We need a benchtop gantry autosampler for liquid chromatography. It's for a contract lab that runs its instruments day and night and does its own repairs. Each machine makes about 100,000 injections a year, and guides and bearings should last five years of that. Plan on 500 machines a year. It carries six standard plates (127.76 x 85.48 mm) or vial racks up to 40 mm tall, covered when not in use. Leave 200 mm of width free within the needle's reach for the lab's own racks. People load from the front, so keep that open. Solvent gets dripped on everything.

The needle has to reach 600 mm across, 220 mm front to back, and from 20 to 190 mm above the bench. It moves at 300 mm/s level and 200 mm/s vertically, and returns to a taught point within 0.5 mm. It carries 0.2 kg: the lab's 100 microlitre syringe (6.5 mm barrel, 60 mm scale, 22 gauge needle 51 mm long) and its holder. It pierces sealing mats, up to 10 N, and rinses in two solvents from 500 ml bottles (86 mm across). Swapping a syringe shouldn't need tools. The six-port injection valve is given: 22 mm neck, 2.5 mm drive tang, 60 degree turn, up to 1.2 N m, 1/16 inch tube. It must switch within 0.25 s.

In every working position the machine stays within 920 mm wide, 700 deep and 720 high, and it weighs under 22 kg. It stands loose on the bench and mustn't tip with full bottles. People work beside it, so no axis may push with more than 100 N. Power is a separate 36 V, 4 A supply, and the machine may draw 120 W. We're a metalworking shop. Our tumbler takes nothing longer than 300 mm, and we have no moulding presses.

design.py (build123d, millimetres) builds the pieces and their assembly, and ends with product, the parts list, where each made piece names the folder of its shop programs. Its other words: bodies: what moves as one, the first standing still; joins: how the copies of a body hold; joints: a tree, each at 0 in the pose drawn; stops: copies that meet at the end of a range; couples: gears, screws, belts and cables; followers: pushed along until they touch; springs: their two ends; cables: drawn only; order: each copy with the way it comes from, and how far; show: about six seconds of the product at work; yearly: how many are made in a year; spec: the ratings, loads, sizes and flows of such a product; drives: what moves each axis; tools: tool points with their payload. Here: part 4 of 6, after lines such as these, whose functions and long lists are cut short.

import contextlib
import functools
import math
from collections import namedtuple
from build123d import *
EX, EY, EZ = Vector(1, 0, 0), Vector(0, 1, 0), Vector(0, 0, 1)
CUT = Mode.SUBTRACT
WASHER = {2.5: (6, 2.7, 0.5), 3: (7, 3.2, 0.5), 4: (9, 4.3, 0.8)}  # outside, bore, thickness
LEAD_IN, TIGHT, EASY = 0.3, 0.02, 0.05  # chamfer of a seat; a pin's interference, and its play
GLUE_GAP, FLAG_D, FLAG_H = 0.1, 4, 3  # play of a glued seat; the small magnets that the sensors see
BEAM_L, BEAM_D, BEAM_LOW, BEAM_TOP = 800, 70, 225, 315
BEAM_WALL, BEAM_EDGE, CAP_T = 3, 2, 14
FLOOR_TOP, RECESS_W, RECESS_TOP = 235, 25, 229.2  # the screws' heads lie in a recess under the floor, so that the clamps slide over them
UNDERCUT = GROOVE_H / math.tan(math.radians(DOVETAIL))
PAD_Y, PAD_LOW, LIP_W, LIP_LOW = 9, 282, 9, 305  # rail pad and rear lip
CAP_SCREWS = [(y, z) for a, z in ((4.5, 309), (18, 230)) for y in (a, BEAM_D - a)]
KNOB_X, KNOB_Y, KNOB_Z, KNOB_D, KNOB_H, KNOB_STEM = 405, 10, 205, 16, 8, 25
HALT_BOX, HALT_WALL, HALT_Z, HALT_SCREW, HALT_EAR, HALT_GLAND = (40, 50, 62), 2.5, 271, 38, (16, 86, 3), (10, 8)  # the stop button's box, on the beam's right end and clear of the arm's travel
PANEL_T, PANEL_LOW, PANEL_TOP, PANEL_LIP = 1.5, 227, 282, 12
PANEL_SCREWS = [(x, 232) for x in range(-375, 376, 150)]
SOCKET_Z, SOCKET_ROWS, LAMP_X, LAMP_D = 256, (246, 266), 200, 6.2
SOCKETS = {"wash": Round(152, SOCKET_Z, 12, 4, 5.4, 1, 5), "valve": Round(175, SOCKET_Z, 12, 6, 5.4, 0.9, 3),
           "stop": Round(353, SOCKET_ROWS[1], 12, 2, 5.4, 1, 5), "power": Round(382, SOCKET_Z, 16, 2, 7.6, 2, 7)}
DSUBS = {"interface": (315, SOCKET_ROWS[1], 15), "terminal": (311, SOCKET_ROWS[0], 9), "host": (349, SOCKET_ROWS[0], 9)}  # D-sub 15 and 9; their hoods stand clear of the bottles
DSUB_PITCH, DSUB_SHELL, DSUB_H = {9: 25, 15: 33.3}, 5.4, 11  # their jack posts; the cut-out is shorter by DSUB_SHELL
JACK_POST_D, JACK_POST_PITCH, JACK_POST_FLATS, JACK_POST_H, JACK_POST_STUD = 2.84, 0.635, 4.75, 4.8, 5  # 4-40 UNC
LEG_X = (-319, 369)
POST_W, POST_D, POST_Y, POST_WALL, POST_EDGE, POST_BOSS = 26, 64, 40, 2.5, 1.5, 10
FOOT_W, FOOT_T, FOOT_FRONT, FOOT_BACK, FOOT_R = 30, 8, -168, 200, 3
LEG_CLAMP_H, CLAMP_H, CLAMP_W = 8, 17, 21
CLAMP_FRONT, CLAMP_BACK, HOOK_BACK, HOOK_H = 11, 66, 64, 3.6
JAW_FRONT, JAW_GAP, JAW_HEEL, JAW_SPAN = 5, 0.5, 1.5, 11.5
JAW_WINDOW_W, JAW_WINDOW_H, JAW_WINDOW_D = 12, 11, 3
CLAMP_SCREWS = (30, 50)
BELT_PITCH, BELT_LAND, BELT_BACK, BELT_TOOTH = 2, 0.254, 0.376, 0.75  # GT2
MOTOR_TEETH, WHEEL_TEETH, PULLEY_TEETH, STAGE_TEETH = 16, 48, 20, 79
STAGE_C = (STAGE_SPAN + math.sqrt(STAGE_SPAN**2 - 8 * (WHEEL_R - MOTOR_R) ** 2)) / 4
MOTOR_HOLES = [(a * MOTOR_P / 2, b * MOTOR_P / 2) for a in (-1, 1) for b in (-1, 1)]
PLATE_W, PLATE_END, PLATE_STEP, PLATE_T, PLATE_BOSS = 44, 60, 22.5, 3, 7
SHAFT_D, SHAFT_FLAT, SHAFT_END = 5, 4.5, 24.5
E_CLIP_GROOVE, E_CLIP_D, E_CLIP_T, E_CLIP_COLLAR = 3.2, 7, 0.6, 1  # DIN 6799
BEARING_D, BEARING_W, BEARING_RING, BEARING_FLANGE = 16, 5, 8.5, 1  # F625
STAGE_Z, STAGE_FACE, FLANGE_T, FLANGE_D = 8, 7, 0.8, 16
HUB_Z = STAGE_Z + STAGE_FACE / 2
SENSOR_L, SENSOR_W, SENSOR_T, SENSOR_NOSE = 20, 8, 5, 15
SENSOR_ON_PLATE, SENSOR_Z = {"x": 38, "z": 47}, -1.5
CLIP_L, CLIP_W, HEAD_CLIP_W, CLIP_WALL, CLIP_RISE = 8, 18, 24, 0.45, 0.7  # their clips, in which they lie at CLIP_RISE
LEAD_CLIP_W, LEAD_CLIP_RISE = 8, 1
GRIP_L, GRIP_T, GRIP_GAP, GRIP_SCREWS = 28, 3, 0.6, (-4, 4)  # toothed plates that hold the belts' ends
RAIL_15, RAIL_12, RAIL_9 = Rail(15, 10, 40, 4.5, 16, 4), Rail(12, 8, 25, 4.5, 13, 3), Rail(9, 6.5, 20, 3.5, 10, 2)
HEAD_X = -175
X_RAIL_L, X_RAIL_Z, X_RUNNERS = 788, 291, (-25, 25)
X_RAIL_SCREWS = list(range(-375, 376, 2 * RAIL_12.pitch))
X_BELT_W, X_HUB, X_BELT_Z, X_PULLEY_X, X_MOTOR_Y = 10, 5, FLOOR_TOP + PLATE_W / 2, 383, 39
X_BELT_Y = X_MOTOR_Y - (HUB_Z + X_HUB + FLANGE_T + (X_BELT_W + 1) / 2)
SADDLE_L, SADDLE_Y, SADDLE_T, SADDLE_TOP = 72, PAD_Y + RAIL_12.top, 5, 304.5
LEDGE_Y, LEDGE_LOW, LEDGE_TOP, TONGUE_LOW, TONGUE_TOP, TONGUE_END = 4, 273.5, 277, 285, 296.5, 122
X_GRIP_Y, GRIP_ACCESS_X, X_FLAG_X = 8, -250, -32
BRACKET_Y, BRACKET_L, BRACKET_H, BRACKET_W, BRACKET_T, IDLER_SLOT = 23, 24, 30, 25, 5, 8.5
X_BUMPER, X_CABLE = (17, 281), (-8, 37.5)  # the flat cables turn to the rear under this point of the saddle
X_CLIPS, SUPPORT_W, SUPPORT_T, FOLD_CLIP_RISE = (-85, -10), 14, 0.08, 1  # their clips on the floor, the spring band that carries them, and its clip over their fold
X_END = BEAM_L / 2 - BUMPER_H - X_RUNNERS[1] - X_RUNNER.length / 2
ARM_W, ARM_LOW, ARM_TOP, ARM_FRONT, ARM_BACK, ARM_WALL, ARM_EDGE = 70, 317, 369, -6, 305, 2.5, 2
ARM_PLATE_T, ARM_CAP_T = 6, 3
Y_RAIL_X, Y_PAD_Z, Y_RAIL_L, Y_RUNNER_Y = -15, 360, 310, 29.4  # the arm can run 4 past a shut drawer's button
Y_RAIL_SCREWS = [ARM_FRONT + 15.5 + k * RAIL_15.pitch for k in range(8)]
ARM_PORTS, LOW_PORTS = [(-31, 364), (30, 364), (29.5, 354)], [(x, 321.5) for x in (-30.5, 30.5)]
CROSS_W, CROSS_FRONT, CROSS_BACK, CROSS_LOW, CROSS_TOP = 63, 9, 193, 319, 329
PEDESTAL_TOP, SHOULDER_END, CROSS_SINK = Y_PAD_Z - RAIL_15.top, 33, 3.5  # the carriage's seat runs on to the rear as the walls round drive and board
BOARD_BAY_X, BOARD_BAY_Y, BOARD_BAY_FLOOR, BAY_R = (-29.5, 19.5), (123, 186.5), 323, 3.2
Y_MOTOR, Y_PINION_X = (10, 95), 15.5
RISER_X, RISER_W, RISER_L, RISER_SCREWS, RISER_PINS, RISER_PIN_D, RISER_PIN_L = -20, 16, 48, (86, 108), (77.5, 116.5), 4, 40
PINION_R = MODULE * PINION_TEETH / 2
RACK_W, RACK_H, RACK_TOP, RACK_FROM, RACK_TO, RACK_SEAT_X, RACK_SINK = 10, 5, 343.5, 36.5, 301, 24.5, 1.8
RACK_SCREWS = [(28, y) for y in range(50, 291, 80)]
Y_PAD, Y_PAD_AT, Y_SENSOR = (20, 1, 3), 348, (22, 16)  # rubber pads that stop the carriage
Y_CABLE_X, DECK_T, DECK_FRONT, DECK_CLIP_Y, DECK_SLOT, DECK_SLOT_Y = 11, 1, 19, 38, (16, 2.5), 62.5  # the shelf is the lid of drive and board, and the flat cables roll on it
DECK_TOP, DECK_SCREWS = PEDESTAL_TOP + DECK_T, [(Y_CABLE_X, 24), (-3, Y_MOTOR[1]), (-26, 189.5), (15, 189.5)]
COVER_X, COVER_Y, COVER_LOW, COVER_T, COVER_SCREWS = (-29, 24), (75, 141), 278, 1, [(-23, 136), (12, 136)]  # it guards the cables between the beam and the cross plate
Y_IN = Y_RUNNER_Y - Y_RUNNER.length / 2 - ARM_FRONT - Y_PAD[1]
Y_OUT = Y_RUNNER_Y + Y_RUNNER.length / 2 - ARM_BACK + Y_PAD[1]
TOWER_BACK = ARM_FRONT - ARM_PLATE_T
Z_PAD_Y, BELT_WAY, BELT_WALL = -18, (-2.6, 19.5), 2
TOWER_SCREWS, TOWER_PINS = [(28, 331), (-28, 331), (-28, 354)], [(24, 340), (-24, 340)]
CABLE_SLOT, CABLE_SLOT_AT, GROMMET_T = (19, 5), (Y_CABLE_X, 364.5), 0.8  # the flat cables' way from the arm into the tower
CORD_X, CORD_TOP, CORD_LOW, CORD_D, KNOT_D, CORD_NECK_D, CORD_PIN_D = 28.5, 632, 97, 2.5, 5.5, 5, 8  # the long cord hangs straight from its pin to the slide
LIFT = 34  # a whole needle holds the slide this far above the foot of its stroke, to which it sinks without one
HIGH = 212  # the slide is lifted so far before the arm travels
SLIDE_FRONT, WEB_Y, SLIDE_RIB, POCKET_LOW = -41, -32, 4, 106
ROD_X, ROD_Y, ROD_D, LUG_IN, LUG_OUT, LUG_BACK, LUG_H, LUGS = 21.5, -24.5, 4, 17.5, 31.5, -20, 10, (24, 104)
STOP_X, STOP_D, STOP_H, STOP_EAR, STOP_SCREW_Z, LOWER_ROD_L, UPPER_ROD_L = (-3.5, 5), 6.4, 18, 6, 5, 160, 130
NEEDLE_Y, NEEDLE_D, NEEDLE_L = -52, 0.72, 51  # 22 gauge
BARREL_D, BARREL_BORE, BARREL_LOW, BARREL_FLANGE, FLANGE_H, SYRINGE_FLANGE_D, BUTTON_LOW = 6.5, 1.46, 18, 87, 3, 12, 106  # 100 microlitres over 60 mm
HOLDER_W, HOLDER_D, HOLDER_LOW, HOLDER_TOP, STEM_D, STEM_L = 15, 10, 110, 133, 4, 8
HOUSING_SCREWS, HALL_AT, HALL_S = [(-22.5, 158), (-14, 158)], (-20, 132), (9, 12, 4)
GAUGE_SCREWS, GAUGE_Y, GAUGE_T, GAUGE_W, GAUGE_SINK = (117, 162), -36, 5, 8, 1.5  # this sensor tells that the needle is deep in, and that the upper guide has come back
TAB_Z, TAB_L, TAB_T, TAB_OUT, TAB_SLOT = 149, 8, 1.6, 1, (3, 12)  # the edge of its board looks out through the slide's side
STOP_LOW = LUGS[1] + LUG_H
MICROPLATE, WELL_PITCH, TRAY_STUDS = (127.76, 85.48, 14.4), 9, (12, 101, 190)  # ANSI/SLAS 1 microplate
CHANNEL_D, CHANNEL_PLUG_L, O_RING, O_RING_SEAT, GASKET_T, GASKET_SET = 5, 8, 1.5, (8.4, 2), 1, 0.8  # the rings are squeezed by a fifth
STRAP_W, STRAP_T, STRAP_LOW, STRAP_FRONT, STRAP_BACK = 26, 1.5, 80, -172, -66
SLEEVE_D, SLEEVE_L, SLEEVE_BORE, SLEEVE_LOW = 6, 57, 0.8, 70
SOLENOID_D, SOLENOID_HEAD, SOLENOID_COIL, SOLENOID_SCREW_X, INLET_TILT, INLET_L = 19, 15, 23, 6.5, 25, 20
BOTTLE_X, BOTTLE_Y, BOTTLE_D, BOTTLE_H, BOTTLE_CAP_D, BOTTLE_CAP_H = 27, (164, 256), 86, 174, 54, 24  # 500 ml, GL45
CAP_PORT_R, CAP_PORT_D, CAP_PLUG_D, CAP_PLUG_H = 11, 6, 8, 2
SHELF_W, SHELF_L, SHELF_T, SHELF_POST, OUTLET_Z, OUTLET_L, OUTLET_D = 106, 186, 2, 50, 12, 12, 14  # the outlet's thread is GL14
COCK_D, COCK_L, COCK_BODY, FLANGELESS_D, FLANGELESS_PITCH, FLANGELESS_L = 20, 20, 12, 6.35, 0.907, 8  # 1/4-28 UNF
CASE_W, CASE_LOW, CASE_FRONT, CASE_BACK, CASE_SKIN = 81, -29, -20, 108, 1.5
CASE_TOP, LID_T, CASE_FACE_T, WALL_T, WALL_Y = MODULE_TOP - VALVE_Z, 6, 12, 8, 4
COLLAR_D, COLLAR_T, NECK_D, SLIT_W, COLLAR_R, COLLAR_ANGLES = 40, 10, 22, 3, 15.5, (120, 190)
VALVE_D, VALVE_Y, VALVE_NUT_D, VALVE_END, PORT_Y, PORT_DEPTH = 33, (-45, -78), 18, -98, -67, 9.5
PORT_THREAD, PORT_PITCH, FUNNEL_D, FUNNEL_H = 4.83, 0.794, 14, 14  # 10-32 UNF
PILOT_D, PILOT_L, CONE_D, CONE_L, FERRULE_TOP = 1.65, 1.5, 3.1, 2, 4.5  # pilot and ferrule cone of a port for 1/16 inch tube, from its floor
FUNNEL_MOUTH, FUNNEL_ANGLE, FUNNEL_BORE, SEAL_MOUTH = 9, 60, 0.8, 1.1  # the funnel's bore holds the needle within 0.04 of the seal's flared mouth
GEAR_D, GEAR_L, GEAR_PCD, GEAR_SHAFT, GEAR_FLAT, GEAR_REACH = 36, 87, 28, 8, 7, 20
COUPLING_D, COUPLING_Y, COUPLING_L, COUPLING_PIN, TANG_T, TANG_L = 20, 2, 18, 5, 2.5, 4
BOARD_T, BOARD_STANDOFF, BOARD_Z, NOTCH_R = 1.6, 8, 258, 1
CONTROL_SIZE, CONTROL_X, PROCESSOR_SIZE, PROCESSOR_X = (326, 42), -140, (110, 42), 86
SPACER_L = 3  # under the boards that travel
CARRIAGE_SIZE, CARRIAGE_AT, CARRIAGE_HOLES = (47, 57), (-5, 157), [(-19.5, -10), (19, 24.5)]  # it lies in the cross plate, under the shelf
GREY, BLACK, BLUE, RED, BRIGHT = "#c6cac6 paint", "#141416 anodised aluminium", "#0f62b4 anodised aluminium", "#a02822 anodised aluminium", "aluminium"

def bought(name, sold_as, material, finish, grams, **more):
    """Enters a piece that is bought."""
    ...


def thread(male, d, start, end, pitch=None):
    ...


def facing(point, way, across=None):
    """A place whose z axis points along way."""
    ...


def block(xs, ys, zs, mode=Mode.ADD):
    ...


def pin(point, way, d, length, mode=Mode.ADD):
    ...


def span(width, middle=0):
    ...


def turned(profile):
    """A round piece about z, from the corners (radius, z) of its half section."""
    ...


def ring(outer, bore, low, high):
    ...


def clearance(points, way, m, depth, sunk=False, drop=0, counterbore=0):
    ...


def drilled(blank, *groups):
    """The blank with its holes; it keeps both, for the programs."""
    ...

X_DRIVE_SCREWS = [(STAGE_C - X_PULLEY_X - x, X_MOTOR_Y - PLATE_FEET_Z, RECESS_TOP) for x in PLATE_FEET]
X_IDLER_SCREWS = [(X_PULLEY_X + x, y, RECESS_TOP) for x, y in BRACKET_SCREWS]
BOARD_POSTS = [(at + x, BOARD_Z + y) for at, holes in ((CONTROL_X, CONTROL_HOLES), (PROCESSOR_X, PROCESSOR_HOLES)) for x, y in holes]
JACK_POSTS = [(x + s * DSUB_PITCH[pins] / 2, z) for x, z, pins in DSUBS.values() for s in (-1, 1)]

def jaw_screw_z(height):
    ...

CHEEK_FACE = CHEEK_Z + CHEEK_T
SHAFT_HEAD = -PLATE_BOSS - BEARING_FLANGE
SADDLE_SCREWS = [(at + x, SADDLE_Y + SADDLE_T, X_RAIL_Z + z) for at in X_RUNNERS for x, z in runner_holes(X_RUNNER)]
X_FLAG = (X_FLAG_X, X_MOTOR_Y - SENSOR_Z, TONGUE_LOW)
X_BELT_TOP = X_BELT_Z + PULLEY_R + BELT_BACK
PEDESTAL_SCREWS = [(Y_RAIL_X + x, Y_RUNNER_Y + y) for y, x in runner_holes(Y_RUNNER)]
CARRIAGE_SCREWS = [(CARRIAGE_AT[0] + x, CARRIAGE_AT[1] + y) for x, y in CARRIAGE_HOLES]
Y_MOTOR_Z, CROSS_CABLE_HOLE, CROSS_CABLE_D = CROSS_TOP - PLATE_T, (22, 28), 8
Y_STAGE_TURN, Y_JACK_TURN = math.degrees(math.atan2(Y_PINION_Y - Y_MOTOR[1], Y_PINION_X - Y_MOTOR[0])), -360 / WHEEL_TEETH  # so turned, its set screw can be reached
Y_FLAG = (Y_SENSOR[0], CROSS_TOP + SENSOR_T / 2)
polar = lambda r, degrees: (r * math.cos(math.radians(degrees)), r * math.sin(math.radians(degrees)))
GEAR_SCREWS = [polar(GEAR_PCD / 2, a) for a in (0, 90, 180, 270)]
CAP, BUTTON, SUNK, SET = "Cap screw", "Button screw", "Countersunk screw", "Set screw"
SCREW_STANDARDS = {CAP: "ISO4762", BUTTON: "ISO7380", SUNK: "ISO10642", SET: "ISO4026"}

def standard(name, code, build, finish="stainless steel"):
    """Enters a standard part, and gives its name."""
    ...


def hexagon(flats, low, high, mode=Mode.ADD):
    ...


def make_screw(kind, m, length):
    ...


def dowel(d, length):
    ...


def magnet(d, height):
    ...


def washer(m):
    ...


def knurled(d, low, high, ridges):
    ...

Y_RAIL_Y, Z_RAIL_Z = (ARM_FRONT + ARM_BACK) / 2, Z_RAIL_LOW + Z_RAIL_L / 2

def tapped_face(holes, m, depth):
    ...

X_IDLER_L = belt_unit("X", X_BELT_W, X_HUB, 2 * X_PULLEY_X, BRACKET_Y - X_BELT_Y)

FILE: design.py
def knot(at, way):
    add(facing(at, way) * turned([(0, 0), (KNOT_D / 3, 0), (KNOT_D / 2, 0.3 * KNOT_D), (KNOT_D / 2, 0.7 * KNOT_D), (KNOT_D / 4, KNOT_D), (0, KNOT_D)]))


@bought("Guide cord", "braided elastic tension cord 2.5 x 90, preload 3 N, 0.08 N/mm", "rubber", "black rubber", 0.6, flexible=True)
def make_guide_cord():
    """Stretched to 108 at rest and to 155 at the end of the guide's stroke, it pulls with 4.4 to 8.2 N."""
    length = STOP_LOW + STOP_H - LUGS[0]
    with BuildPart() as cord:
        pin((0, 0, 0), EZ, CORD_D, length)
        knot((0, 0, 0), -EZ)
        knot((0, 0, length), EZ)
    return cord.part


@bought("Slide cord", "braided elastic tension cord 2.5 x 280 with loop, preload 4.5 N, 0.02 N/mm", "rubber", "black rubber", 1.6, flexible=True)
def make_slide_cord():
    """Stretched to 285 at the top of the stroke and to 535 at its foot, it pulls with 4.6 to 9.6 N; the slide weighs 6.8 N, and the motor's detent holds the rest."""
    top = CORD_TOP - CORD_LOW - LIFT
    with BuildPart() as cord:
        pin((0, 0, 0), EZ, CORD_D, top - (CORD_NECK_D + CORD_D) / 2)
        knot((0, 0, 0), -EZ)
        with BuildSketch(Plane.XZ), Locations((0, top)):
            Circle(CORD_NECK_D / 2 + CORD_D)
            Circle(CORD_NECK_D / 2, mode=CUT)
        extrude(amount=CORD_D / 2 + 0.1, both=True)
    return cord.part


# ======== Sensors and connectors


@bought("Home sensor", "flat omnidirectional Hall switch 20 x 8 x 5, 3 mT, 5 V", "PBT", "#e07818 plastic", 2)
def make_home_sensor():
    with BuildPart() as sensor:
        block((SENSOR_NOSE - SENSOR_L, SENSOR_NOSE), span(SENSOR_W), (0, SENSOR_T))
    return drilled(sensor.part, clearance([(0, 0, SENSOR_T)], -EZ, 3, SENSOR_T, sunk=True))


@bought("Guide sensor", "Hall latch module 9 x 12 x 4 with lamp, 1 mT, 5 V", "PBT", "black plastic", 0.8)
def make_guide_sensor():  # it flips as the stop's magnet passes its middle, when the guide has risen by 2
    with BuildPart() as sensor:
        with BuildSketch(Plane.XZ):
            RectangleRounded(*HALL_S[:2], 2.2)
        extrude(amount=HALL_S[2])
    return sensor.part


@bought("Depth sensor", "Hall latch in a bar housing 55 x 8 x 5, 1 mT, 5 V", "PBT", "black plastic", 4,
        threads=[thread(False, 2.5, (0, 0, z), (-GAUGE_T, 0, z)) for z in GAUGE_SCREWS])
def make_depth_sensor():
    with BuildPart() as sensor:
        block((-GAUGE_T, 0), span(GAUGE_W), (GAUGE_SCREWS[0] - 5, GAUGE_SCREWS[1] + 5))
        block((0, SLIDE_RIB + TAB_OUT), span(TAB_T), span(TAB_L, TAB_Z))
        for z in GAUGE_SCREWS:
            pin((0, 0, z), -EX, 2.5, GAUGE_T, CUT)
    return sensor.part


SOCKET_BACK, SOCKET_FRONT, PLUG_L, NUT_FLATS = 8, {12: 9.5, 16: 11.5}, {12: 35, 16: 40}, {12: 14, 16: 18}


def contacts(socket):
    """On their circle; of six, one is in the middle."""
    count = min(socket.pins, 5)
    return [polar(socket.circle / 2, 90 + (180 + 360 * k) / count) for k in range(count)] + [(0, 0)] * (socket.pins - count)


def make_socket(socket):
    r, front = socket.d / 2, SOCKET_FRONT[socket.d]
    with BuildPart() as shell:
        add(turned([(0, -SOCKET_BACK), (r - 1.5, -SOCKET_BACK), (r, -6.5), (r, -2), (r + 1.5, -2), (r + 1.5, 0), (r, 0), (r, front), (r - 1.2, front), (r - 1.2, 1), (0, 1)]))
        for x, y in contacts(socket):
            pin((x, y, 1), EZ, socket.pin, 5)
    return shell.part


def make_plug(socket):
    r, front, end = socket.d / 2, SOCKET_FRONT[socket.d], PLUG_L[socket.d]
    with BuildPart() as plug:
        add(turned([(0, 1.5), (r - 1.35, 1.5), (r - 1.35, front), (r, front), (r, 4.5), (r + 1.5, 4.5), (r + 1.5, front + 3.5), (r + 0.5, front + 3.5), (r + 0.5, end - 11), (r - 1.5, end - 6), (r - 1.5, end), (0, end)]))
        for x, y in contacts(socket):
            pin((x, y, 1.5), EZ, socket.pin + 0.1, 5.5, CUT)
    return plug.part


def make_socket_nut(d):
    with BuildPart() as nut:
        hexagon(NUT_FLATS[d], 0, 2)
        pin((0, 0, 0), EZ, d, 2, CUT)
    return nut.part


def connector(name):
    socket = SOCKETS[name]
    d, front, big = socket.d, SOCKET_FRONT[socket.d], socket.d > 12
    names = [piece if name == "valve" else f"{name} {piece}".capitalize() for piece in ("Socket", "Plug")] + ["Power socket nut" if big else "Socket nut"]
    bought(names[0], f"round panel socket GX{d}-{socket.pins} with its insert and {socket.pins} pins, {socket.amps} A", "zinc alloy", "nickel", 11.7 if big else 6.2,
           threads=[thread(True, d, (0, 0, 0), (0, 0, front), 1)])(lambda: make_socket(socket))
    bought(names[1], f"round cable plug GX{d}-{socket.pins} with its ring and {socket.pins} contacts, {socket.amps} A", "zinc alloy", "nickel", 23 if big else 12.5,
           threads=[thread(False, d, (0, 0, 4.5), (0, 0, front), 1)])(lambda: make_plug(socket))
    bought(names[2], f"panel nut M{d} x 1, {NUT_FLATS[d]} across flats", "brass", "nickel", 1.4 if big else 1, threads=[thread(False, d, (0, 0, 0), (0, 0, 2), 1)])(lambda: make_socket_nut(d))
    return names


def make_d_sub(pitch):
    with BuildPart() as socket:
        block(span(pitch + 6), span(12.5), (-4, 0))
        block(span(pitch - 6), span(10.5), (-SOCKET_BACK, 0))
        with BuildSketch():
            Trapezoid(pitch - 8, 8.3, 80)
        extrude(amount=6.5)
        for s in (-1, 1):
            pin((s * pitch / 2, 0, 0), -EZ, JACK_POST_D, 4, CUT)
    return socket.part


def d_sub(name, pins):
    pitch = DSUB_PITCH[pins]
    nuts = [thread(False, JACK_POST_D, (s * pitch / 2, 0, 0), (s * pitch / 2, 0, -4), JACK_POST_PITCH) for s in (-1, 1)]
    bought(name, f"D-sub {pins} panel socket with 4-40 flange nuts", "steel", "nickel", round(0.28 * pitch), threads=nuts)(lambda: make_d_sub(pitch))
    return name


@bought("Jack post", "D-sub jack post 4-40 UNC, male-female, 3/16 inch hexagon", "brass", "nickel", 0.7,
        threads=[thread(True, JACK_POST_D, (0, 0, 0), (0, 0, -JACK_POST_STUD), JACK_POST_PITCH), thread(False, JACK_POST_D, (0, 0, JACK_POST_H), (0, 0, 1), JACK_POST_PITCH)])
def make_jack_post():  # it holds the socket, and takes the plug's locking screw
    with BuildPart() as post:
        hexagon(JACK_POST_FLATS, 0, JACK_POST_H)
        pin((0, 0, 0), -EZ, JACK_POST_D, JACK_POST_STUD)
        pin((0, 0, 1), EZ, JACK_POST_D, JACK_POST_H, CUT)
    return post.part


CONNECTORS, D_SUBS = {name: connector(name) for name in SOCKETS}, {9: d_sub("Serial socket", 9), 15: d_sub("Interface socket", 15)}
bought("Status lamp", "snap-in panel lamp 6 mm, LED, 5 V, green", "polycarbonate", "green plastic", 0.6)(lambda: turned([
    (0, -SOCKET_BACK), (3, -SOCKET_BACK), (3, -2), (LAMP_D / 2 + 0.3, 0), (3, 0), (3, PANEL_T), (4, PANEL_T), (4, 2.5), (2, 4), (0, 4)]))
bought("Cord grip", "push-in strain relief bush for an 8 mm hole and a 4 mm cable", "rubber", "black rubber", 0.8)(lambda: turned([
    (1.9, -WALL_T - 2), (3.6, -WALL_T - 2), (4.6, -WALL_T), (4.05, -WALL_T), (4.05, 0), (6, 0), (6, 2), (3, 9), (1.9, 9)]))


def cable_bush(d, length):
    name, r = f"Cable bush {d}x{length}", d / 2
    ridges = [corner for z in (length / 3, 2 * length / 3) for corner in ((r, z - 1), (r + 0.3, z), (r, z + 1))]
    bought(name, f"ribbed rubber cable sleeve for a {d} mm hole, {length} long", "rubber", "black rubber", round(d * length / 330, 2))(
        lambda: turned([(r - 0.8, 0), (r, 0), *ridges, (r, length), (r - 0.8, length)]))
    return name


GROMMET_L = ARM_PLATE_T + BELT_WALL


@bought("Cable grommet", "oblong ribbed rubber sleeve for a slot {} x {}, {} long".format(*CABLE_SLOT, GROMMET_L), "rubber", "black rubber", 0.3)
def make_cable_grommet():
    slot = lambda more: [size + 2 * more for size in CABLE_SLOT]
    with BuildPart() as grommet:
        with BuildSketch():
            SlotOverall(*slot(0))
        extrude(amount=GROMMET_L)
        with BuildSketch(Plane.XY.offset(GROMMET_L / 4), Plane.XY.offset(GROMMET_L / 2)):
            SlotOverall(*slot(0.2))
        extrude(amount=1)
        with BuildSketch():
            SlotOverall(*slot(-GROMMET_T))
        extrude(amount=GROMMET_L, mode=CUT)
    return grommet.part


def make_cable_clip(width, rise):  # the cable runs along x
    with BuildPart() as clip:
        block(span(CLIP_L), span(width), (0, 2 * rise))
        block(span(CLIP_L), (-width / 2, width / 2 - 0.8), (CLIP_WALL, 2 * rise - CLIP_WALL), CUT)
    return clip.part


def cable_clip(name, width, rise):
    bought(name, f"self-adhesive cable clip {width} x {CLIP_L} x {2 * rise:g}, nylon", "nylon", "white plastic", round(0.009 * width, 2))(lambda: make_cable_clip(width, rise))


cable_clip("Cable clip", CLIP_W, CLIP_RISE)
cable_clip("Fold clip", CLIP_W, FOLD_CLIP_RISE)
cable_clip("Head cable clip", HEAD_CLIP_W, CLIP_RISE)
cable_clip("Lead clip", LEAD_CLIP_W, LEAD_CLIP_RISE)


P_CLIP_NYLON_D = 4  # diameter of the cable or bundle that it holds
P_CLIP_NYLON_W = 10  # width of the band
P_CLIP_NYLON_T = 1.2  # thickness of the band
P_CLIP_NYLON_BEND = 1  # inner radius of the upper leg's bend
P_CLIP_NYLON_HOLE = 4.4  # screw hole
P_CLIP_NYLON_HX = 10.0  # from the cable's axis to the screw
P_CLIP_NYLON_END = 15.0  # from the cable's axis to the legs' end


def make_p_clip_nylon_band():
    r, b = P_CLIP_NYLON_D / 2 + P_CLIP_NYLON_T / 2, P_CLIP_NYLON_BEND + P_CLIP_NYLON_T / 2  # to the middle of the band: the loop, the upper leg's bend
    zl, zu = r + P_CLIP_NYLON_T / 2, 1.5 * P_CLIP_NYLON_T + 0.2
    fall = math.asin((zl - zu - b) / (r + b))
    xb = (r + b) * math.cos(fall)
    deg = math.degrees(fall)
    with BuildPart() as band:
        with BuildLine(Plane.XZ) as path:
            Line((P_CLIP_NYLON_END, P_CLIP_NYLON_T / 2), (0, P_CLIP_NYLON_T / 2))
            CenterArc((0, zl), r, -90, -270 - deg)
            CenterArc((xb, zu + b), b, 180 - deg, 90 + deg)
            Line((xb, zu), (P_CLIP_NYLON_END, zu))
        with BuildSketch(Plane(origin=(P_CLIP_NYLON_END, 0, P_CLIP_NYLON_T / 2), x_dir=(0, 1, 0), z_dir=(-1, 0, 0))):
            Rectangle(P_CLIP_NYLON_W, P_CLIP_NYLON_T)
        sweep(path=path.line)
        with Locations((P_CLIP_NYLON_HX, 0)):
            Cylinder(P_CLIP_NYLON_HOLE / 2, 10, mode=Mode.SUBTRACT)
        fillet(band.edges().filter_by(Axis.Z).group_by(Axis.X)[-1], 0.4 * P_CLIP_NYLON_W)  # the legs' rounded ends
    return band.part


P_CLIP_H = 2 * P_CLIP_NYLON_T + 0.2
bought("P-clip", "nylon P-clip 4 mm, 10 wide, M4, black", "pa6", "black plastic", 0.55, flexible=True)(make_p_clip_nylon_band)


# ======== Syringe, valve and wash

SYRINGE, BORE_LOW, FLANGE_TOP = "syringe 100 microlitres, 60 mm scale, needle 22 gauge x 51", BARREL_LOW + 6, BARREL_FLANGE + FLANGE_H
bought("Syringe barrel", SYRINGE, "glass", "clear", 5)(lambda: turned([
    (NEEDLE_D / 2, BARREL_LOW), (BARREL_D / 2 - 1, BARREL_LOW), (BARREL_D / 2, BARREL_LOW + 1), (BARREL_D / 2, FLANGE_TOP), (BARREL_BORE / 2, FLANGE_TOP), (BARREL_BORE / 2, BORE_LOW), (NEEDLE_D / 2, BORE_LOW)]))
bought("Syringe needle", SYRINGE, "stainless steel 304", "stainless steel", 0.15)(lambda: ring(NEEDLE_D, 0.41, BARREL_LOW - NEEDLE_L, BORE_LOW))
bought("Syringe flange", SYRINGE, "aluminium", RED, 0.7)(lambda: ring(SYRINGE_FLANGE_D, BARREL_D, BARREL_FLANGE, FLANGE_TOP))
bought("Syringe plunger", SYRINGE, "stainless steel 304", "stainless steel", 3.5)(lambda: turned([
    (0, BORE_LOW), (BARREL_BORE / 2 - 0.01, BORE_LOW), (BARREL_BORE / 2 - 0.01, FLANGE_TOP + 0.5), (2.5, FLANGE_TOP + 0.5), (2.5, BUTTON_LOW), (STEM_D / 2, BUTTON_LOW), (STEM_D / 2, HOLDER_LOW + STEM_L), (0, HOLDER_LOW + STEM_L)]))
bought("Plunger button", SYRINGE, "aluminium", RED, 1)(lambda: ring(SYRINGE_FLANGE_D, STEM_D, BUTTON_LOW, HOLDER_LOW))


@bought("Microplate", "microplate, 96 wells, ANSI/SLAS", "polypropylene", "white plastic", 55, prop=True)
def make_microplate():
    length, width, height = MICROPLATE
    with BuildPart() as plate:
        block(span(length), span(width), (0, height))
        with BuildSketch(Plane.XY.offset(height)), GridLocations(WELL_PITCH, WELL_PITCH, 12, 8):
            Circle(3.5)
        extrude(amount=3 - height, mode=CUT)
    return plate.part


GEAR_MOTOR = "planetary gear motor 36 mm, 24 V, 110 rpm, 1.5 N m at 1 A in short duty, with encoder, short can, 87 long"


@bought("Valve motor", GEAR_MOTOR, "steel", "steel", 370, threads=tapped_face(GEAR_SCREWS, 3, 7))
def make_valve_motor():
    r = GEAR_D / 2
    with BuildPart() as motor:
        add(turned([(0, -GEAR_L), (r - 2, -GEAR_L), (r - 2, 8 - GEAR_L), (r - 0.2, 8 - GEAR_L), (r - 0.2, -39.5), (r, -39.5), (r, 0), (NECK_D / 2, 0), (NECK_D / 2, 2.5), (0, 2.5)]))
        pin((0, 0, 2.5), -EZ, GEAR_SHAFT + EASY, 16, CUT)
        for x, y in GEAR_SCREWS:
            pin((x, y, 0), -EZ, 3, 7, CUT)
    return motor.part


@bought("Valve motor shaft", GEAR_MOTOR, "steel C45", "steel", 11)
def make_valve_motor_shaft():
    with BuildPart() as shaft:
        pin((0, 0, GEAR_REACH), -EZ, GEAR_SHAFT - 0.01, GEAR_REACH + 13)
        block(span(GEAR_SHAFT), (-GEAR_SHAFT, GEAR_SHAFT / 2 - GEAR_FLAT), (5, GEAR_REACH), CUT)
    return shaft.part

# The valve lies along z, which is the product's -y; its ports are 10-32 UNF for 1/16 inch tube.
VALVE, PORT_ANGLES, PORT_FLOOR = "injection valve, 6 ports, 2 positions, 1/16 inch, 340 bar", range(90, 450, 60), VALVE_D / 2 - PORT_DEPTH
NECK_END, COLLAR_FRONT, CONE_TOP = COUPLING_L - COUPLING_Y + 1, COLLAR_T - CASE_FRONT, PILOT_L + CONE_L
PORT_PROFILE = [(0, 0), (PILOT_D / 2, 0), (PILOT_D / 2, PILOT_L), (CONE_D / 2, CONE_TOP), (PORT_THREAD / 2, CONE_TOP), (PORT_THREAD / 2, PORT_DEPTH + 1), (0, PORT_DEPTH + 1)]


@bought("Valve body", VALVE, "stainless steel 316", "stainless steel", 290,
        threads=[thread(False, PORT_THREAD, (*polar(VALVE_D / 2, a), -PORT_Y), (*polar(PORT_FLOOR + CONE_TOP, a), -PORT_Y), PORT_PITCH) for a in PORT_ANGLES])
def make_valve_body():
    (back, front), r, nut = (-y for y in VALVE_Y), VALVE_D / 2, VALVE_NUT_D / 2
    with BuildPart() as valve:
        add(turned([(3 + EASY, NECK_END), (NECK_D / 2, NECK_END), (NECK_D / 2, COLLAR_FRONT), (r - 3, COLLAR_FRONT), (r - 3, back), (r, back), (r, back + 12), (r - 0.6, back + 12.5), (r, back + 13),
                    (r, front - 1), (r - 1, front), (r - 4, front), (r - 4, front + 7), (nut, front + 10), (nut, -VALVE_END - 1), (nut - 1, -VALVE_END), (0, -VALVE_END), (0, back), (3 + EASY, back)]))
        hexagon(6, -VALVE_END - 6, -VALVE_END, CUT)
        add([facing((*polar(PORT_FLOOR, a), -PORT_Y), (*polar(1, a), 0)) * turned(PORT_PROFILE) for a in PORT_ANGLES], mode=CUT)
    return valve.part


@bought("Valve rotor", VALVE, "stainless steel 316", "stainless steel", 9)
def make_valve_rotor():
    with BuildPart() as rotor:
        pin((0, 0, NECK_END - 0.8), EZ, 6, -VALVE_Y[0] - NECK_END)
        block(span(TANG_T), span(5), (NECK_END - 0.8 - TANG_L, NECK_END))
    return rotor.part


FITTING_L, FITTING_HEAD, TUBE_D = 17.5, 12.5, 1.59


@bought("Tube nut", "tube nut 10-32 with ferrule for 1/16 inch tube", "stainless steel 316", "stainless steel", 2.2, threads=[thread(True, PORT_THREAD, (0, 0, FERRULE_TOP), (0, 0, FITTING_HEAD), PORT_PITCH)])
def make_tube_nut():
    with BuildPart() as nut:
        add(turned([(0, PILOT_L + CONE_L / 2), ((PILOT_D + CONE_D) / 4, PILOT_L + CONE_L / 2), (CONE_D / 2, CONE_TOP), (CONE_D / 2, FERRULE_TOP), (PORT_THREAD / 2, FERRULE_TOP), (PORT_THREAD / 2, FITTING_HEAD), (0, FITTING_HEAD)]))
        hexagon(6.35, FITTING_HEAD, FITTING_L)
        pin((0, 0, 0), EZ, PILOT_D, FITTING_L, CUT)
    return nut.part


# Its flared mouth leads the needle into the short waist that the ferrule has swaged
bought("Needle seal", "needle seal for 22 gauge: PTFE tube 1/16 inch with swaged ferrule and flared mouth", "PTFE", "white plastic", 0.08)(lambda: turned([
    (TUBE_D / 2, 0), (TUBE_D / 2, PILOT_L), (PILOT_D / 2, PILOT_L), (CONE_D / 2, CONE_TOP), (CONE_D / 2, FERRULE_TOP), (SEAL_MOUTH / 2, FERRULE_TOP),
    (NEEDLE_D / 2 - 0.01, CONE_TOP - 0.5), (NEEDLE_D / 2 - 0.01, PILOT_L), (NEEDLE_D / 2 + 0.015, PILOT_L - 0.3), (NEEDLE_D / 2 + 0.015, 0)]))
bought("Drain gasket", f"flat sealing ring 5 x 8 x {GASKET_T}, EPDM", "EPDM rubber", "black rubber", 0.04)(lambda: ring(8, 5, 0, GASKET_T))
bought("Wash sleeve", f"glass wash insert 6 x {SLEEVE_L}, bore 0.8", "glass", "clear", 3.4)(lambda: turned([
    (SLEEVE_BORE / 2, 0), (SLEEVE_D / 2, 0), (SLEEVE_D / 2, SLEEVE_L), (SLEEVE_D / 2 - 0.5, SLEEVE_L), (SLEEVE_BORE / 2, SLEEVE_L - 4)]))

SOLENOID, INLET_Z = "solenoid valve 2/2, PTFE, 24 V, 2.6 W, normally shut, with a sealed push-in port for 6 mm tube", -SOLENOID_HEAD / 2
INLET_WAY = Vector(-math.cos(math.radians(INLET_TILT)), 0, math.sin(math.radians(INLET_TILT)))
INLET_AT = Vector(0, 0, INLET_Z) + INLET_WAY * (SOLENOID_D / 2 - 2) - EZ * 3


@bought("Solenoid head", SOLENOID, "PTFE", "white plastic", 8, threads=tapped_face([(s * SOLENOID_SCREW_X, 0) for s in (-1, 1)], 2.5, 5))
def make_solenoid_head():
    with BuildPart() as head:
        pin((0, 0, 0), -EZ, SOLENOID_D, SOLENOID_HEAD)
        pin((0, 0, 0), -EZ, SLEEVE_D, STRAP_LOW - SLEEVE_LOW, CUT)
        pin(INLET_AT, INLET_WAY, 5, INLET_L, CUT)
        for s in (-1, 1):
            pin((s * SOLENOID_SCREW_X, 0, 0), -EZ, 2.5, 5, CUT)
    return head.part


bought("Solenoid coil", SOLENOID, "steel and copper", "black paint", 32)(lambda: turned([
    (0, -SOLENOID_HEAD - SOLENOID_COIL), (SOLENOID_D / 2 - 1, -SOLENOID_HEAD - SOLENOID_COIL), (SOLENOID_D / 2, 1 - SOLENOID_HEAD - SOLENOID_COIL), (SOLENOID_D / 2, -SOLENOID_HEAD), (0, -SOLENOID_HEAD)]))
bought("Solenoid inlet", SOLENOID, "PEEK", "black plastic", 1)(lambda: turned([(0.85, 0), (2.5, 0), (2.5, 6), (3.5, 6), (3.5, INLET_L - 1), (2.5, INLET_L), (0.85, INLET_L)]))


BARB_THREAD, BARB_L = 11, 18


@bought("Drain barb", f"bulkhead hose barb M5 x {BARB_THREAD}, hose 4 mm, stainless", "stainless steel 316", "stainless steel", 3.5, threads=[thread(True, 5, (0, 0, 0), (0, 0, -BARB_THREAD))])
def make_drain_barb():
    barbs = [corner for k in range(3) for corner in ((2, 6 + 4 * k), (2.4, 6 + 4 * k))]
    with BuildPart() as barb:
        add(turned([(0, -BARB_THREAD), (2.5, -BARB_THREAD), (2.5, 0), (2, 4), *barbs, (2, BARB_L), (0, BARB_L)]))
        hexagon(8, 0, 4)
        pin((0, 0, -BARB_THREAD), EZ, 2.5, BARB_THREAD + BARB_L, CUT)
    return barb.part


BOTTLE, OUTLET_END, OUTLET_THREAD = "solvent bottle 500 ml with GL14 foot outlet and vented four-port GL45 cap", BOTTLE_D / 2 + OUTLET_L, 10
CAP_PORTS = [polar(CAP_PORT_R, a) for a in range(0, 360, 90)]


@bought("Bottle", BOTTLE, "glass", "clear", 330, threads=[thread(True, OUTLET_D, (-OUTLET_END, 0, OUTLET_Z), (OUTLET_THREAD - OUTLET_END, 0, OUTLET_Z), 2.5)])
def make_bottle():
    def outline(wall):
        r, neck, top = BOTTLE_D / 2 - wall, 22 - wall, BOTTLE_H - 2
        with BuildSketch(Plane.XZ) as half:
            with BuildLine():
                FilletPolyline((0, wall), (r, wall), (r, 0.66 * BOTTLE_H), (neck, 0.8 * BOTTLE_H - wall), (neck, top), radius=10 - wall)
                Polyline((neck, top), (0, top), (0, wall))
            make_face()
        return half.sketch

    with BuildPart() as bottle:
        revolve(outline(0), Axis.Z)
        pin((0, 0, OUTLET_Z), -EX, OUTLET_D, OUTLET_END)
        revolve(outline(3), Axis.Z, mode=CUT)
        pin((0, 0, OUTLET_Z), -EX, OUTLET_D / 2, OUTLET_END, CUT)
    return bottle.part


@bought("Bottle cap", BOTTLE, "polypropylene", "#1c2cc0 plastic", 14)
def make_bottle_cap():
    low = BOTTLE_H - BOTTLE_CAP_H
    with BuildPart() as cap:
        knurled(BOTTLE_CAP_D, low, BOTTLE_H, 36)
        pin((0, 0, low), EZ, 44, BOTTLE_CAP_H - 2, CUT)
        for x, y in CAP_PORTS:
            pin((x, y, low), EZ, CAP_PORT_D, BOTTLE_CAP_H, CUT)
    return cap.part


def make_cap_plug(vent=0):
    r = CAP_PLUG_D / 2
    return turned([(vent / 2, -2), (CAP_PORT_D / 2, -2), (CAP_PORT_D / 2, 0), (r, 0), (r, CAP_PLUG_H - 0.5), (r - 0.5, CAP_PLUG_H), (vent / 2, CAP_PLUG_H)])


bought("Cap plug", BOTTLE, "PTFE", "white plastic", 0.3)(make_cap_plug)
bought("Cap vent", BOTTLE, "PTFE", "white plastic", 0.3)(lambda: make_cap_plug(1))


@bought("Stopcock", "stopcock, GL14 screw cap with face seal to 1/4-28 port, bore 1.6", "PTFE", "#e8e0d0 plastic", 9,
        threads=[thread(False, OUTLET_D, (0, 0, -OUTLET_THREAD), (0, 0, 0), 2.5), thread(False, FLANGELESS_D, (0, 0, COCK_L), (0, 0, COCK_L - 6), FLANGELESS_PITCH)])
def make_stopcock():
    key = COCK_L / 2 - 1
    with BuildPart() as cock:
        knurled(COCK_D, -OUTLET_THREAD, 2, 16)
        pin((0, 0, 0), EZ, COCK_BODY, COCK_L)
        pin((0, 0, key), EX, COCK_BODY / 2, COCK_BODY)
        block((COCK_BODY - 1, COCK_BODY + 3), span(3), span(COCK_BODY, key))
        pin((0, 0, 0), -EZ, OUTLET_D, OUTLET_THREAD, CUT)
        pin((0, 0, COCK_L), -EZ, FLANGELESS_D, 6, CUT)
        pin((0, 0, 0), EZ, 1.6, COCK_L, CUT)
    return cock.part


@bought("Outlet nut", "flangeless nut 1/4-28 with ferrule for 1/16 inch tube", "PEEK", "#c8b490 plastic", 0.8, threads=[thread(True, FLANGELESS_D, (0, 0, 0), (0, 0, -6), FLANGELESS_PITCH)])
def make_outlet_nut():
    with BuildPart() as nut:
        pin((0, 0, -6), EZ, FLANGELESS_D, 6 + FLANGELESS_L)
        knurled(9, 2, FLANGELESS_L, 10)
        pin((0, 0, -6), EZ, PILOT_D, 6 + FLANGELESS_L, CUT)
    return nut.part


# ======== Assembly: each copy is entered with its body, its place and its step of the order

Site = namedtuple("Site", "body frame")
PLACES, BODIES, JOINS, JOINTS, COUPLES, DRIVES, STOPS, STEPS = {}, {"frame": []}, [], [], [], [], [], [[]]
HERE = Location()


def point(site, at):
    return [round(c, 3) for c in (site.frame * Pos(at)).position]


def heading(site, way):
    return [round(c, 4) + 0 for c in (site.frame * Pos(way)).position - site.frame.position]


def fit(site, name, *places):
    """Enters copies of a piece, and gives their names."""
    row = PLACES.setdefault(name, [])
    names = [f"{name}-{len(row) + k + 1}" for k in range(len(places) or 1)]
    row += [site.frame * place for place in places or [HERE]]
    BODIES.setdefault(site.body, []).extend(names)
    return names


def step(site, copies, *moves, **more):
    """The copies come in along these moves, which lead from their place outward."""
    ways = [heading(site, move) for move in moves]
    if len(ways) == 1:
        more.update({"from": heading(site, moves[0].normalized()), "travel": round(moves[0].length)})
    elif ways:
        more["path"] = ways
    STEPS[-1].append({"put": copies, **more})
    return copies


def put(site, name, places, *moves, **more):
    return step(site, fit(site, name, *places), *moves, **more)


def join(copies, others, how):
    JOINS.extend([copy, others[k % len(others)], how] for k, copy in enumerate(copies))


def screws(site, kind, m, length, heads, way, travel=0, finish="stainless steel", **more):
    """Screws that point along way from the points under their heads; set screws and those on moving parts have a locking patch."""
    name = standard(f"{kind} M{m}x{length}", f"{SCREW_STANDARDS[kind]} M{m}x{length}", lambda: make_screw(kind, m, length), finish)
    return put(site, name, [facing(head, -way) for head in heads], -way * (travel or length + 15), **more)


def flag(site, at, way, into):
    """A small magnet, glued flush into the hole that runs along way from at."""
    join(put(site, magnet(FLAG_D, FLAG_H), [facing(at, way)], -way * 20), into, "glue")


def clips(site, points, way, along, onto, move=None, name="Cable clip"):
    """Clips of a cable, stuck on a face that looks along way."""
    join(put(site, name, [facing(p, way, along) for p in points], move or way * 50), onto, "glue")


@contextlib.contextmanager
def group(name):
    """What is put inside it is built aside first."""
    STEPS.append([])
    yield [f"@{name}"]
    steps = STEPS.pop()
    STEPS[0].append({"group": name, "steps": steps})


def joint(name, kind, on, site, at, axis, **more):
    JOINTS.append({"name": name, "type": kind, "on": on, "moves": site.body, "at": point(site, at), "axis": list(axis), **more})


def stop(name, at, one, other):
    STOPS.append({"joint": name, "at": round(at, 2), "between": [one, other]})


FRAME, CARRIAGE, ARM = Site("frame", HERE), Site("carriage", Pos(HEAD_X, 0, 0)), Site("arm", Pos(HEAD_X, 0, 0))
SLIDE, PLUNGER, LOWER, UPPER = (Site(body, Pos(HEAD_X, 0, LIFT)) for body in ("slide", "plunger", "lower guide", "upper guide"))
Drive = namedtuple("Drive", "site motor")


def jack_of(axis, site, turn=0):
    return Site(f"{axis} jack", site.frame * Pos(STAGE_C, 0, 0) * Rot(0, 0, turn))


def bearing(site, jack, plate, z, way):
    """It is pressed into the plate's face at z, which looks along way; gives its inner ring."""
    outer, inner = fit(site, "Bearing outer ring", facing((STAGE_C, 0, z), way)), fit(jack, "Bearing inner ring", facing((0, 0, z), way))
    step(site, outer + inner, way * 30)
    join(outer, plate, "press")
    return inner


def onto_flat(jack, length, z):
    screws(jack, SET, 3, length, [(0, SHAFT_FLAT - SHAFT_D / 2 + length, z)], -EY, 45)


def drive_unit(axis, site, jack, wheel, about, motor_turn):
    """Motor and belt stage of a jack shaft that carries this wheel; about is the axis of their hinges."""
    rotor, turn = Site(f"{axis} rotor", site.frame), Rot(0, 0, motor_turn)
    onto_flat(jack, 12, STAGE_Z)
    motor = fit(site, "Axis motor", turn) + fit(rotor, "Axis rotor")
    small = fit(rotor, "Motor pulley")
    step(site, motor + small + fit(site, "Axis encoder", turn), -EZ * 40)
    screws(Site(site.body, site.frame * turn), BUTTON, 3, 6, [(x, y, PLATE_T) for x, y in MOTOR_HOLES], -EZ, 35)
    belt = put(site, "Stage belt", [], in_place="wound")
    joint(f"{axis} jack", "hinge", site.body, jack, (0, 0, 0), about)
    joint(f"{axis} rotor", "hinge", site.body, rotor, (0, 0, 0), about)
    COUPLES.append({"follows": f"{axis} rotor", "drive": f"{axis} jack", "ratio": WHEEL_TEETH / MOTOR_TEETH, "between": small + wheel, "belt": belt[0]})
    return Drive(site, motor)


def home_switch(axis, site):
    x, z = SENSOR_ON_PLATE[axis], SENSOR_Z
    put(site, "Home sensor", [facing((x, -PLATE_W / 2, z), -EY, EX)], -EY * 20)
    screws(site, SUNK, 3, 10, [(x, -PLATE_W / 2 - SENSOR_T, z)], EY)


def idler(axis, site, seat, length, screw):
    """The idler stands on seat toward -y, and its screw clamps its hub there."""
    place, wheel = facing(seat, -EY, EX), Site(f"{axis} idler", site.frame)
    copies = fit(wheel, f"{axis.upper()} idler", place)
    step(site, copies + fit(site, f"{axis.upper()} idler hub", place), -EY * 50)
    screws(site, BUTTON, 3, screw, [Vector(seat) - EY * length], EY, 50)
    joint(f"{axis} idler", "hinge", site.body, wheel, seat, EY)
    return copies


def belt_couples(axis, wheel, idle, belt, grip, sense):
    # The grip is no wheel: it holds the belt's two ends and travels with them
    COUPLES.append({"follows": f"{axis} jack", "drive": axis, "ratio": sense * 360 / (PULLEY_TEETH * BELT_PITCH), "between": wheel + grip, "belt": belt[0]})
    COUPLES.append({"follows": f"{axis} idler", "drive": f"{axis} jack", "between": idle + wheel, "belt": belt[0]})


def bumpers(site, points, way, into):
    copies = put(site, "Bumper", [facing(p, way) for p in points], way * 30)
    join(copies, into, "press")
    return copies


def hook_on(body):
    """Hooks a leg or module into the beam's dovetail."""
    step(FRAME, body, EY * UNDERCUT, -EZ * 110)


def tighten(site, kind, aside):
    """The jaw is slid in from the side and drawn tight."""
    put(site, f"{kind} jaw", [], -EY * UNDERCUT, aside, -EZ * (HOOK_H + 0.5), -EY * 30)
    if kind == "Leg":
        screws(site, SUNK, 3, 12, [(0, JAW_FRONT, jaw_screw_z(LEG_CLAMP_H))], EY)
    else:
        screws(site, BUTTON, 4, 10, [(0, JAW_FRONT + JAW_WINDOW_D, jaw_screw_z(CLAMP_H))], EY)


def under_beam(x):
    return Site("frame", Pos(x, 0, BEAM_LOW))


def module_clamp(x, length):
    put(under_beam(x), "Module clamp", [], EZ * 30)
    screws(under_beam(x), SUNK, 4, length, [(0, y, 0) for y in CLAMP_SCREWS], -EZ)


# ---- Beam with the X axis

BEAM = put(FRAME, "Beam", [])
X_RUNNER_COPIES = fit(CARRIAGE, "X carriage", *[facing((x, PAD_Y, X_RAIL_Z), EY, EX) for x in X_RUNNERS])
step(FRAME, fit(FRAME, "X rail", facing((0, PAD_Y, X_RAIL_Z), EY, EX)) + X_RUNNER_COPIES, EY * 90)
screws(FRAME, CAP, 3, 8, [(x, PAD_Y + RAIL_12.h - RAIL_12.sink, X_RAIL_Z) for x in X_RAIL_SCREWS], -EY, 90)
with group("x drive") as unit:  # the stage's endless belt is hung over its wheel before the shaft goes through
    site = Site("frame", facing((STAGE_C - X_PULLEY_X, X_MOTOR_Y, X_BELT_Z), -EY, -EX))
    plate, jack = put(site, "X drive plate", []), jack_of("x", site, 180)
    inner = bearing(site, jack, plate, -PLATE_BOSS, -EZ)
    put(jack, "Wheel spacer", [Pos(0, 0, SHAFT_HEAD + BEARING_W)], EZ * 8, EY * 40)
    wheel = put(jack, "Stage wheel", [], EY * 50)
    X_PULLEY = put(jack, "X pulley", [], EY * 50)
    shaft = put(jack, "X jack shaft", [], -EZ * 60)
    join(inner, shaft, "press")
    join(bearing(site, jack, plate, CHEEK_FACE, EZ), shaft, "glue")
    onto_flat(jack, 5, HUB_Z + X_HUB / 2)
    X_DRIVE = drive_unit("x", site, jack, wheel, EY, 0)
    home_switch("x", site)
step(FRAME, unit, EY * 90)
with group("x idler") as unit:
    put(FRAME, "Idler bracket", [Pos(X_PULLEY_X, 0, FLOOR_TOP)])
    X_IDLER = idler("x", FRAME, (X_PULLEY_X, BRACKET_Y, X_BELT_Z), X_IDLER_L, 18)
step(FRAME, unit, EY * 90)
put(FRAME, washer(4), [facing(p, -EZ) for p in X_IDLER_SCREWS], -EZ * 20)
screws(FRAME, CAP, 4, 12, X_DRIVE_SCREWS, EZ)
screws(FRAME, BUTTON, 4, 12, [Vector(p) - EZ * WASHER[4][2] for p in X_IDLER_SCREWS], EZ)
clips(FRAME, [(x, X_CABLE[1], FLOOR_TOP) for x in X_CLIPS], EZ, EX, BEAM, EY * 90)
with group("saddle") as unit:
    saddle = put(CARRIAGE, "Saddle", [])
    flag(CARRIAGE, X_FLAG, EZ, saddle)
    put(CARRIAGE, "X belt block", [], -EZ * 30)
    X_GRIP = put(CARRIAGE, "X belt grip", [Pos(0, X_GRIP_Y, X_BELT_TOP) * Rot(0, 0, 180)], -EZ * 30)
    screws(CARRIAGE, BUTTON, 3, 18, [(x, X_GRIP_Y, X_BELT_TOP - GRIP_GAP - GRIP_T) for x in GRIP_SCREWS], EZ)
step(CARRIAGE, unit, EY * 90)
screws(CARRIAGE, BUTTON, 3, 8, SADDLE_SCREWS, -EY, 110)  # their low heads leave the flat cables room to roll past
clips(CARRIAGE, [(X_CABLE[0] + CLIP_L / 2, X_CABLE[1], TONGUE_LOW)], -EZ, EX, saddle, EY * 90, name="Fold clip")
clips(CARRIAGE, [(X_CABLE[0], y, TONGUE_LOW) for y in (51, 97)], -EZ, EY, saddle, EY * 90)
X_BELT = put(FRAME, "X belt", [facing((-X_PULLEY_X, X_BELT_Y, X_BELT_Z), -EY, EX)], in_place="wound")  # a spring balance pulls the idler's bracket with 100 N while it is screwed down
joint("x", "slide", "frame", CARRIAGE, (0, SADDLE_Y, X_RAIL_Z), EX, range=[round(s * X_END - HEAD_X, 2) for s in (-1, 1)], after={"z": HIGH})  # the controller lifts the slide first
belt_couples("x", X_PULLEY, X_IDLER, X_BELT, X_GRIP, 1)
DRIVES.append({"joint": "x", "by": X_DRIVE.motor, "rated": 40, "peak": 75, "speed": 300})

# ---- Rear panel with the boards, and the beam's caps

BOARD_Y = BEAM_D + PANEL_T - BOARD_STANDOFF
CONTROL, PROCESSOR = (Site("frame", facing((x, BOARD_Y, BOARD_Z), -EY, EX)) for x in (CONTROL_X, PROCESSOR_X))
with group("rear panel") as unit:
    panel = put(FRAME, "Rear panel", [])
    join(put(FRAME, "Board standoff", [facing((x, BEAM_D + PANEL_T, z), -EY) for x, z in BOARD_POSTS], EY * 20), panel, "press")
    for name, (socket, _, nut) in CONNECTORS.items():
        put(FRAME, socket, [facing((SOCKETS[name].x, BEAM_D, SOCKETS[name].z), EY, -EX)], -EY * 30)
        put(FRAME, nut, [facing((SOCKETS[name].x, BEAM_D + PANEL_T, SOCKETS[name].z), EY)], EY * 30)
    for x, z, pins in DSUBS.values():
        put(FRAME, D_SUBS[pins], [facing((x, BEAM_D, z), EY, EX)], -EY * 30)
    put(FRAME, "Jack post", [facing((x, BEAM_D + PANEL_T, z), EY, EZ) for x, z in JACK_POSTS], EY * 20)
    join(put(FRAME, "Status lamp", [facing((LAMP_X, BEAM_D, SOCKET_Z), EY)], EY * 30), panel, "snap")
    put(CONTROL, "Control board", [], EZ * 30)
    put(PROCESSOR, "Processor board", [], EZ * 30)
    screws(FRAME, BUTTON, 3, 6, [(x, BOARD_Y - BOARD_T, z) for x, z in BOARD_POSTS], EY)
step(FRAME, unit, EY * 70)
screws(FRAME, BUTTON, 3, 8, [(x, BEAM_D + PANEL_T, z) for x, z in PANEL_SCREWS], -EY)
for name, (_, plug, _) in CONNECTORS.items():
    put(FRAME, plug, [facing((SOCKETS[name].x, BEAM_D, SOCKETS[name].z), EY, -EX)], EY * 50)
for side, runner in zip((-1, 1), X_RUNNER_COPIES):
    site = Site("frame", Pos(side * BEAM_L / 2, BEAM_D / 2, 0) * Rot(0, 0, 90 - 90 * side) * Pos(0, -BEAM_D / 2, 0))
    front = lambda y: y if side > 0 else BEAM_D - y
    with group(f"beam cap {side}") as unit:
        cap = put(site, "Beam cap", [])
        stop("x", side * X_END - HEAD_X, runner, *bumpers(site, [(0, front(X_BUMPER[0]), X_BUMPER[1])], -EX, cap))
    step(site, unit, EX * 40)
    screws(site, CAP, 3, 16, [(CAP_T - 5, y, z) for y, z in CAP_SCREWS], -EX)
    put(site, "Guard knob", [facing((KNOB_X - BEAM_L / 2, front(KNOB_Y), KNOB_Z + KNOB_H / 2), -EZ)], -EZ * 40)
site = Site("frame", Pos(BEAM_L / 2 + CAP_T, BEAM_D / 2, HALT_Z))
step(site, fit(site, "Stop box") + fit(site, "Stop button", facing((HALT_BOX[0] / 2, -HALT_BOX[1] / 2, 0), -EY)), EX * 40)
screws(site, BUTTON, 4, 10, [(HALT_EAR[2], 0, s * HALT_SCREW) for s in (-1, 1)], -EX)

# ---- Legs

for leg_x in LEG_X:
    site = under_beam(leg_x)
    with group(f"leg at {leg_x}") as leg:
        put(site, "Post", [Pos(0, POST_Y, FOOT_T - BEAM_LOW)])
        put(site, "Foot", [Pos(0, 0, -BEAM_LOW)], -EZ * 30)
        screws(site, SUNK, 5, 20, [(0, y, -BEAM_LOW) for y in CLAMP_SCREWS], EZ)
        put(site, "Leg clamp", [], EZ * 30)
        screws(site, SUNK, 5, 20, [(0, y, 0) for y in CLAMP_SCREWS], -EZ)
    hook_on(leg)
    tighten(site, "Leg", -EX * 40)

# ---- Arm with the cross carriage and the Y axis

JUNCTION = Site("carriage", CARRIAGE.frame * Pos(*CARRIAGE_AT, BOARD_BAY_FLOOR + SPACER_L))
LEAD_CLIP_AT = (CROSS_CABLE_HOLE[0] + 2, 64, CROSS_LOW)
with group("cross carriage") as cross:
    site = Site("carriage", CARRIAGE.frame * Pos(*Y_MOTOR, Y_MOTOR_Z) * Rot(0, 0, Y_STAGE_TURN))
    plate, jack = put(CARRIAGE, "Cross plate", []), jack_of("y", site, Y_JACK_TURN)
    join(put(CARRIAGE, cable_bush(CROSS_CABLE_D, CROSS_TOP - CROSS_LOW), [Pos(*CROSS_CABLE_HOLE, CROSS_LOW)], EZ * 30), plate, "press")
    clips(CARRIAGE, [LEAD_CLIP_AT], -EZ, EY, plate, name="Lead clip")
    inner = bearing(site, jack, plate, PLATE_T, EZ)
    wheel = put(jack, "Stage wheel", [], EZ * 40)
    PINION = put(jack, "Pinion", [], EZ * 50)  # a sleeve backs the inner ring through the empty seat
    inner += bearing(site, jack, plate, -PLATE_BOSS, -EZ)  # the ram bears on both its rings, and the anvil on plate and pinion
    join(inner, PINION, "press")
    join(put(jack, "E-clip", [Pos(0, 0, SHAFT_HEAD - E_CLIP_T)], -EX * 20), PINION, "snap")
    Y_DRIVE = drive_unit("y", site, jack, wheel, EZ, -90 - Y_STAGE_TURN)
    put(CARRIAGE, "Home sensor", [facing((*Y_SENSOR, CROSS_TOP), EZ, -EY)], EZ * 30)
    screws(CARRIAGE, SUNK, 3, 10, [(*Y_SENSOR, CROSS_TOP + SENSOR_T)], -EZ, 35)
    put(CARRIAGE, "Board spacer", [Pos(x, y, BOARD_BAY_FLOOR) for x, y in CARRIAGE_SCREWS], EZ * 30)
    put(JUNCTION, "Carriage board", [], EZ * 30)
    screws(JUNCTION, BUTTON, 2.5, 8, [(x, y, BOARD_T) for x, y in CARRIAGE_HOLES], -EZ, 35)
    shelf = put(CARRIAGE, "Cable shelf", [], EZ * 30)
    put(CARRIAGE, "Shelf screw", [Pos(x, y, DECK_TOP) for x, y in DECK_SCREWS], EZ * 20)
    clips(CARRIAGE, [(Y_CABLE_X, DECK_CLIP_Y, DECK_TOP)], EZ, EY, shelf)

with group("arm") as unit:
    clips(ARM, [(Y_CABLE_X, y, ARM_TOP - ARM_WALL) for y in (30, 140)], -EZ, EY, put(ARM, "Arm", []), -EZ * 60)
    Y_RUNNER_COPY = fit(CARRIAGE, "Y carriage", facing((Y_RAIL_X, Y_RUNNER_Y, Y_PAD_Z), -EZ, EY))
    step(ARM, fit(ARM, "Y rail", facing((Y_RAIL_X, Y_RAIL_Y, Y_PAD_Z), -EZ, EY)) + Y_RUNNER_COPY, -EZ * 15, EX * 5, -EZ * 55)
    rail_heads = [(Y_RAIL_X, y, Y_PAD_Z - RAIL_15.h + RAIL_15.sink) for y in Y_RAIL_SCREWS]
    screws(ARM, CAP, 3, 10, rail_heads[2:], EZ, 60)
    screws(ARM, CAP, 3, 10, rail_heads[:2], EZ, 60, aside={Y_RUNNER_COPY[0]: [0, 80, 0]})
    RACK = put(ARM, "Rack", [], -EZ * 50)
    screws(ARM, BUTTON, 3, 8, [(x, y, RACK_TOP - RACK_H + RACK_SINK) for x, y in RACK_SCREWS], EZ, 50)
    for name, y, way, at in (("Arm plate", ARM_FRONT, EY, Y_IN), ("Arm cap", ARM_BACK, -EY, Y_OUT)):
        with group(name.lower()) as end:
            plate = put(ARM, name, [])
            pad = put(ARM, "Stop pad", [facing((Y_RAIL_X, y, Y_PAD_AT), way, EX)], way * 20)
            join(pad, plate, "glue")
            stop("y", at, *Y_RUNNER_COPY, *pad)
            if name == "Arm plate":
                join(put(ARM, dowel(3, 10), [facing((x, ARM_FRONT, z), -EY) for x, z in TOWER_PINS], -EY * 30), plate, "press")
                flag(ARM, (Y_FLAG[0], ARM_FRONT, Y_FLAG[1]), -EY, plate)
        step(ARM, end, -way * 30)
    screws(ARM, CAP, 3, 10, [(x, TOWER_BACK + 3.2, z) for x, z in ARM_PORTS + LOW_PORTS], EY)
    screws(ARM, SUNK, 3, 10, [(x, ARM_BACK + ARM_CAP_T, z) for x, z in ARM_PORTS], -EY)
    step(CARRIAGE, cross, -EZ * 60)
    screws(CARRIAGE, CAP, 3, 25, [(x, y, CROSS_LOW + CROSS_SINK) for x, y in PEDESTAL_SCREWS], EZ, 60)
with group("riser") as pinned:  # its two pins hold the arm square to the beam
    riser = put(CARRIAGE, "Riser", [])
    join(put(CARRIAGE, dowel(RISER_PIN_D, RISER_PIN_L), [Pos(RISER_X, y, (TONGUE_TOP + CROSS_LOW - RISER_PIN_L) / 2) for y in RISER_PINS], EZ * 50), riser, "press")
step(CARRIAGE, pinned, EZ * 40)
step(CARRIAGE, unit, EZ * 60)
screws(CARRIAGE, CAP, 5, 45, [(RISER_X, y, TONGUE_LOW) for y in RISER_SCREWS], EZ, 110)
put(CARRIAGE, "Carriage cover", [], EY * 130)
screws(CARRIAGE, BUTTON, 3, 5, [(x, y, CROSS_LOW - COVER_T) for x, y in COVER_SCREWS], EZ)
joint("y", "slide", "carriage", ARM, (Y_RAIL_X, Y_RUNNER_Y, Y_PAD_Z), EY, range=[round(Y_OUT, 2), round(Y_IN, 2)])
COUPLES.append({"follows": "y jack", "drive": "y", "ratio": math.degrees(1 / PINION_R), "between": PINION + RACK})
DRIVES.append({"joint": "y", "by": Y_DRIVE.motor, "rated": 35, "peak": 65, "speed": 300})

# ---- Tower with the Z axis

on_pad = lambda points, out=0: [(x, Z_PAD_Y - out, z) for x, z in points]
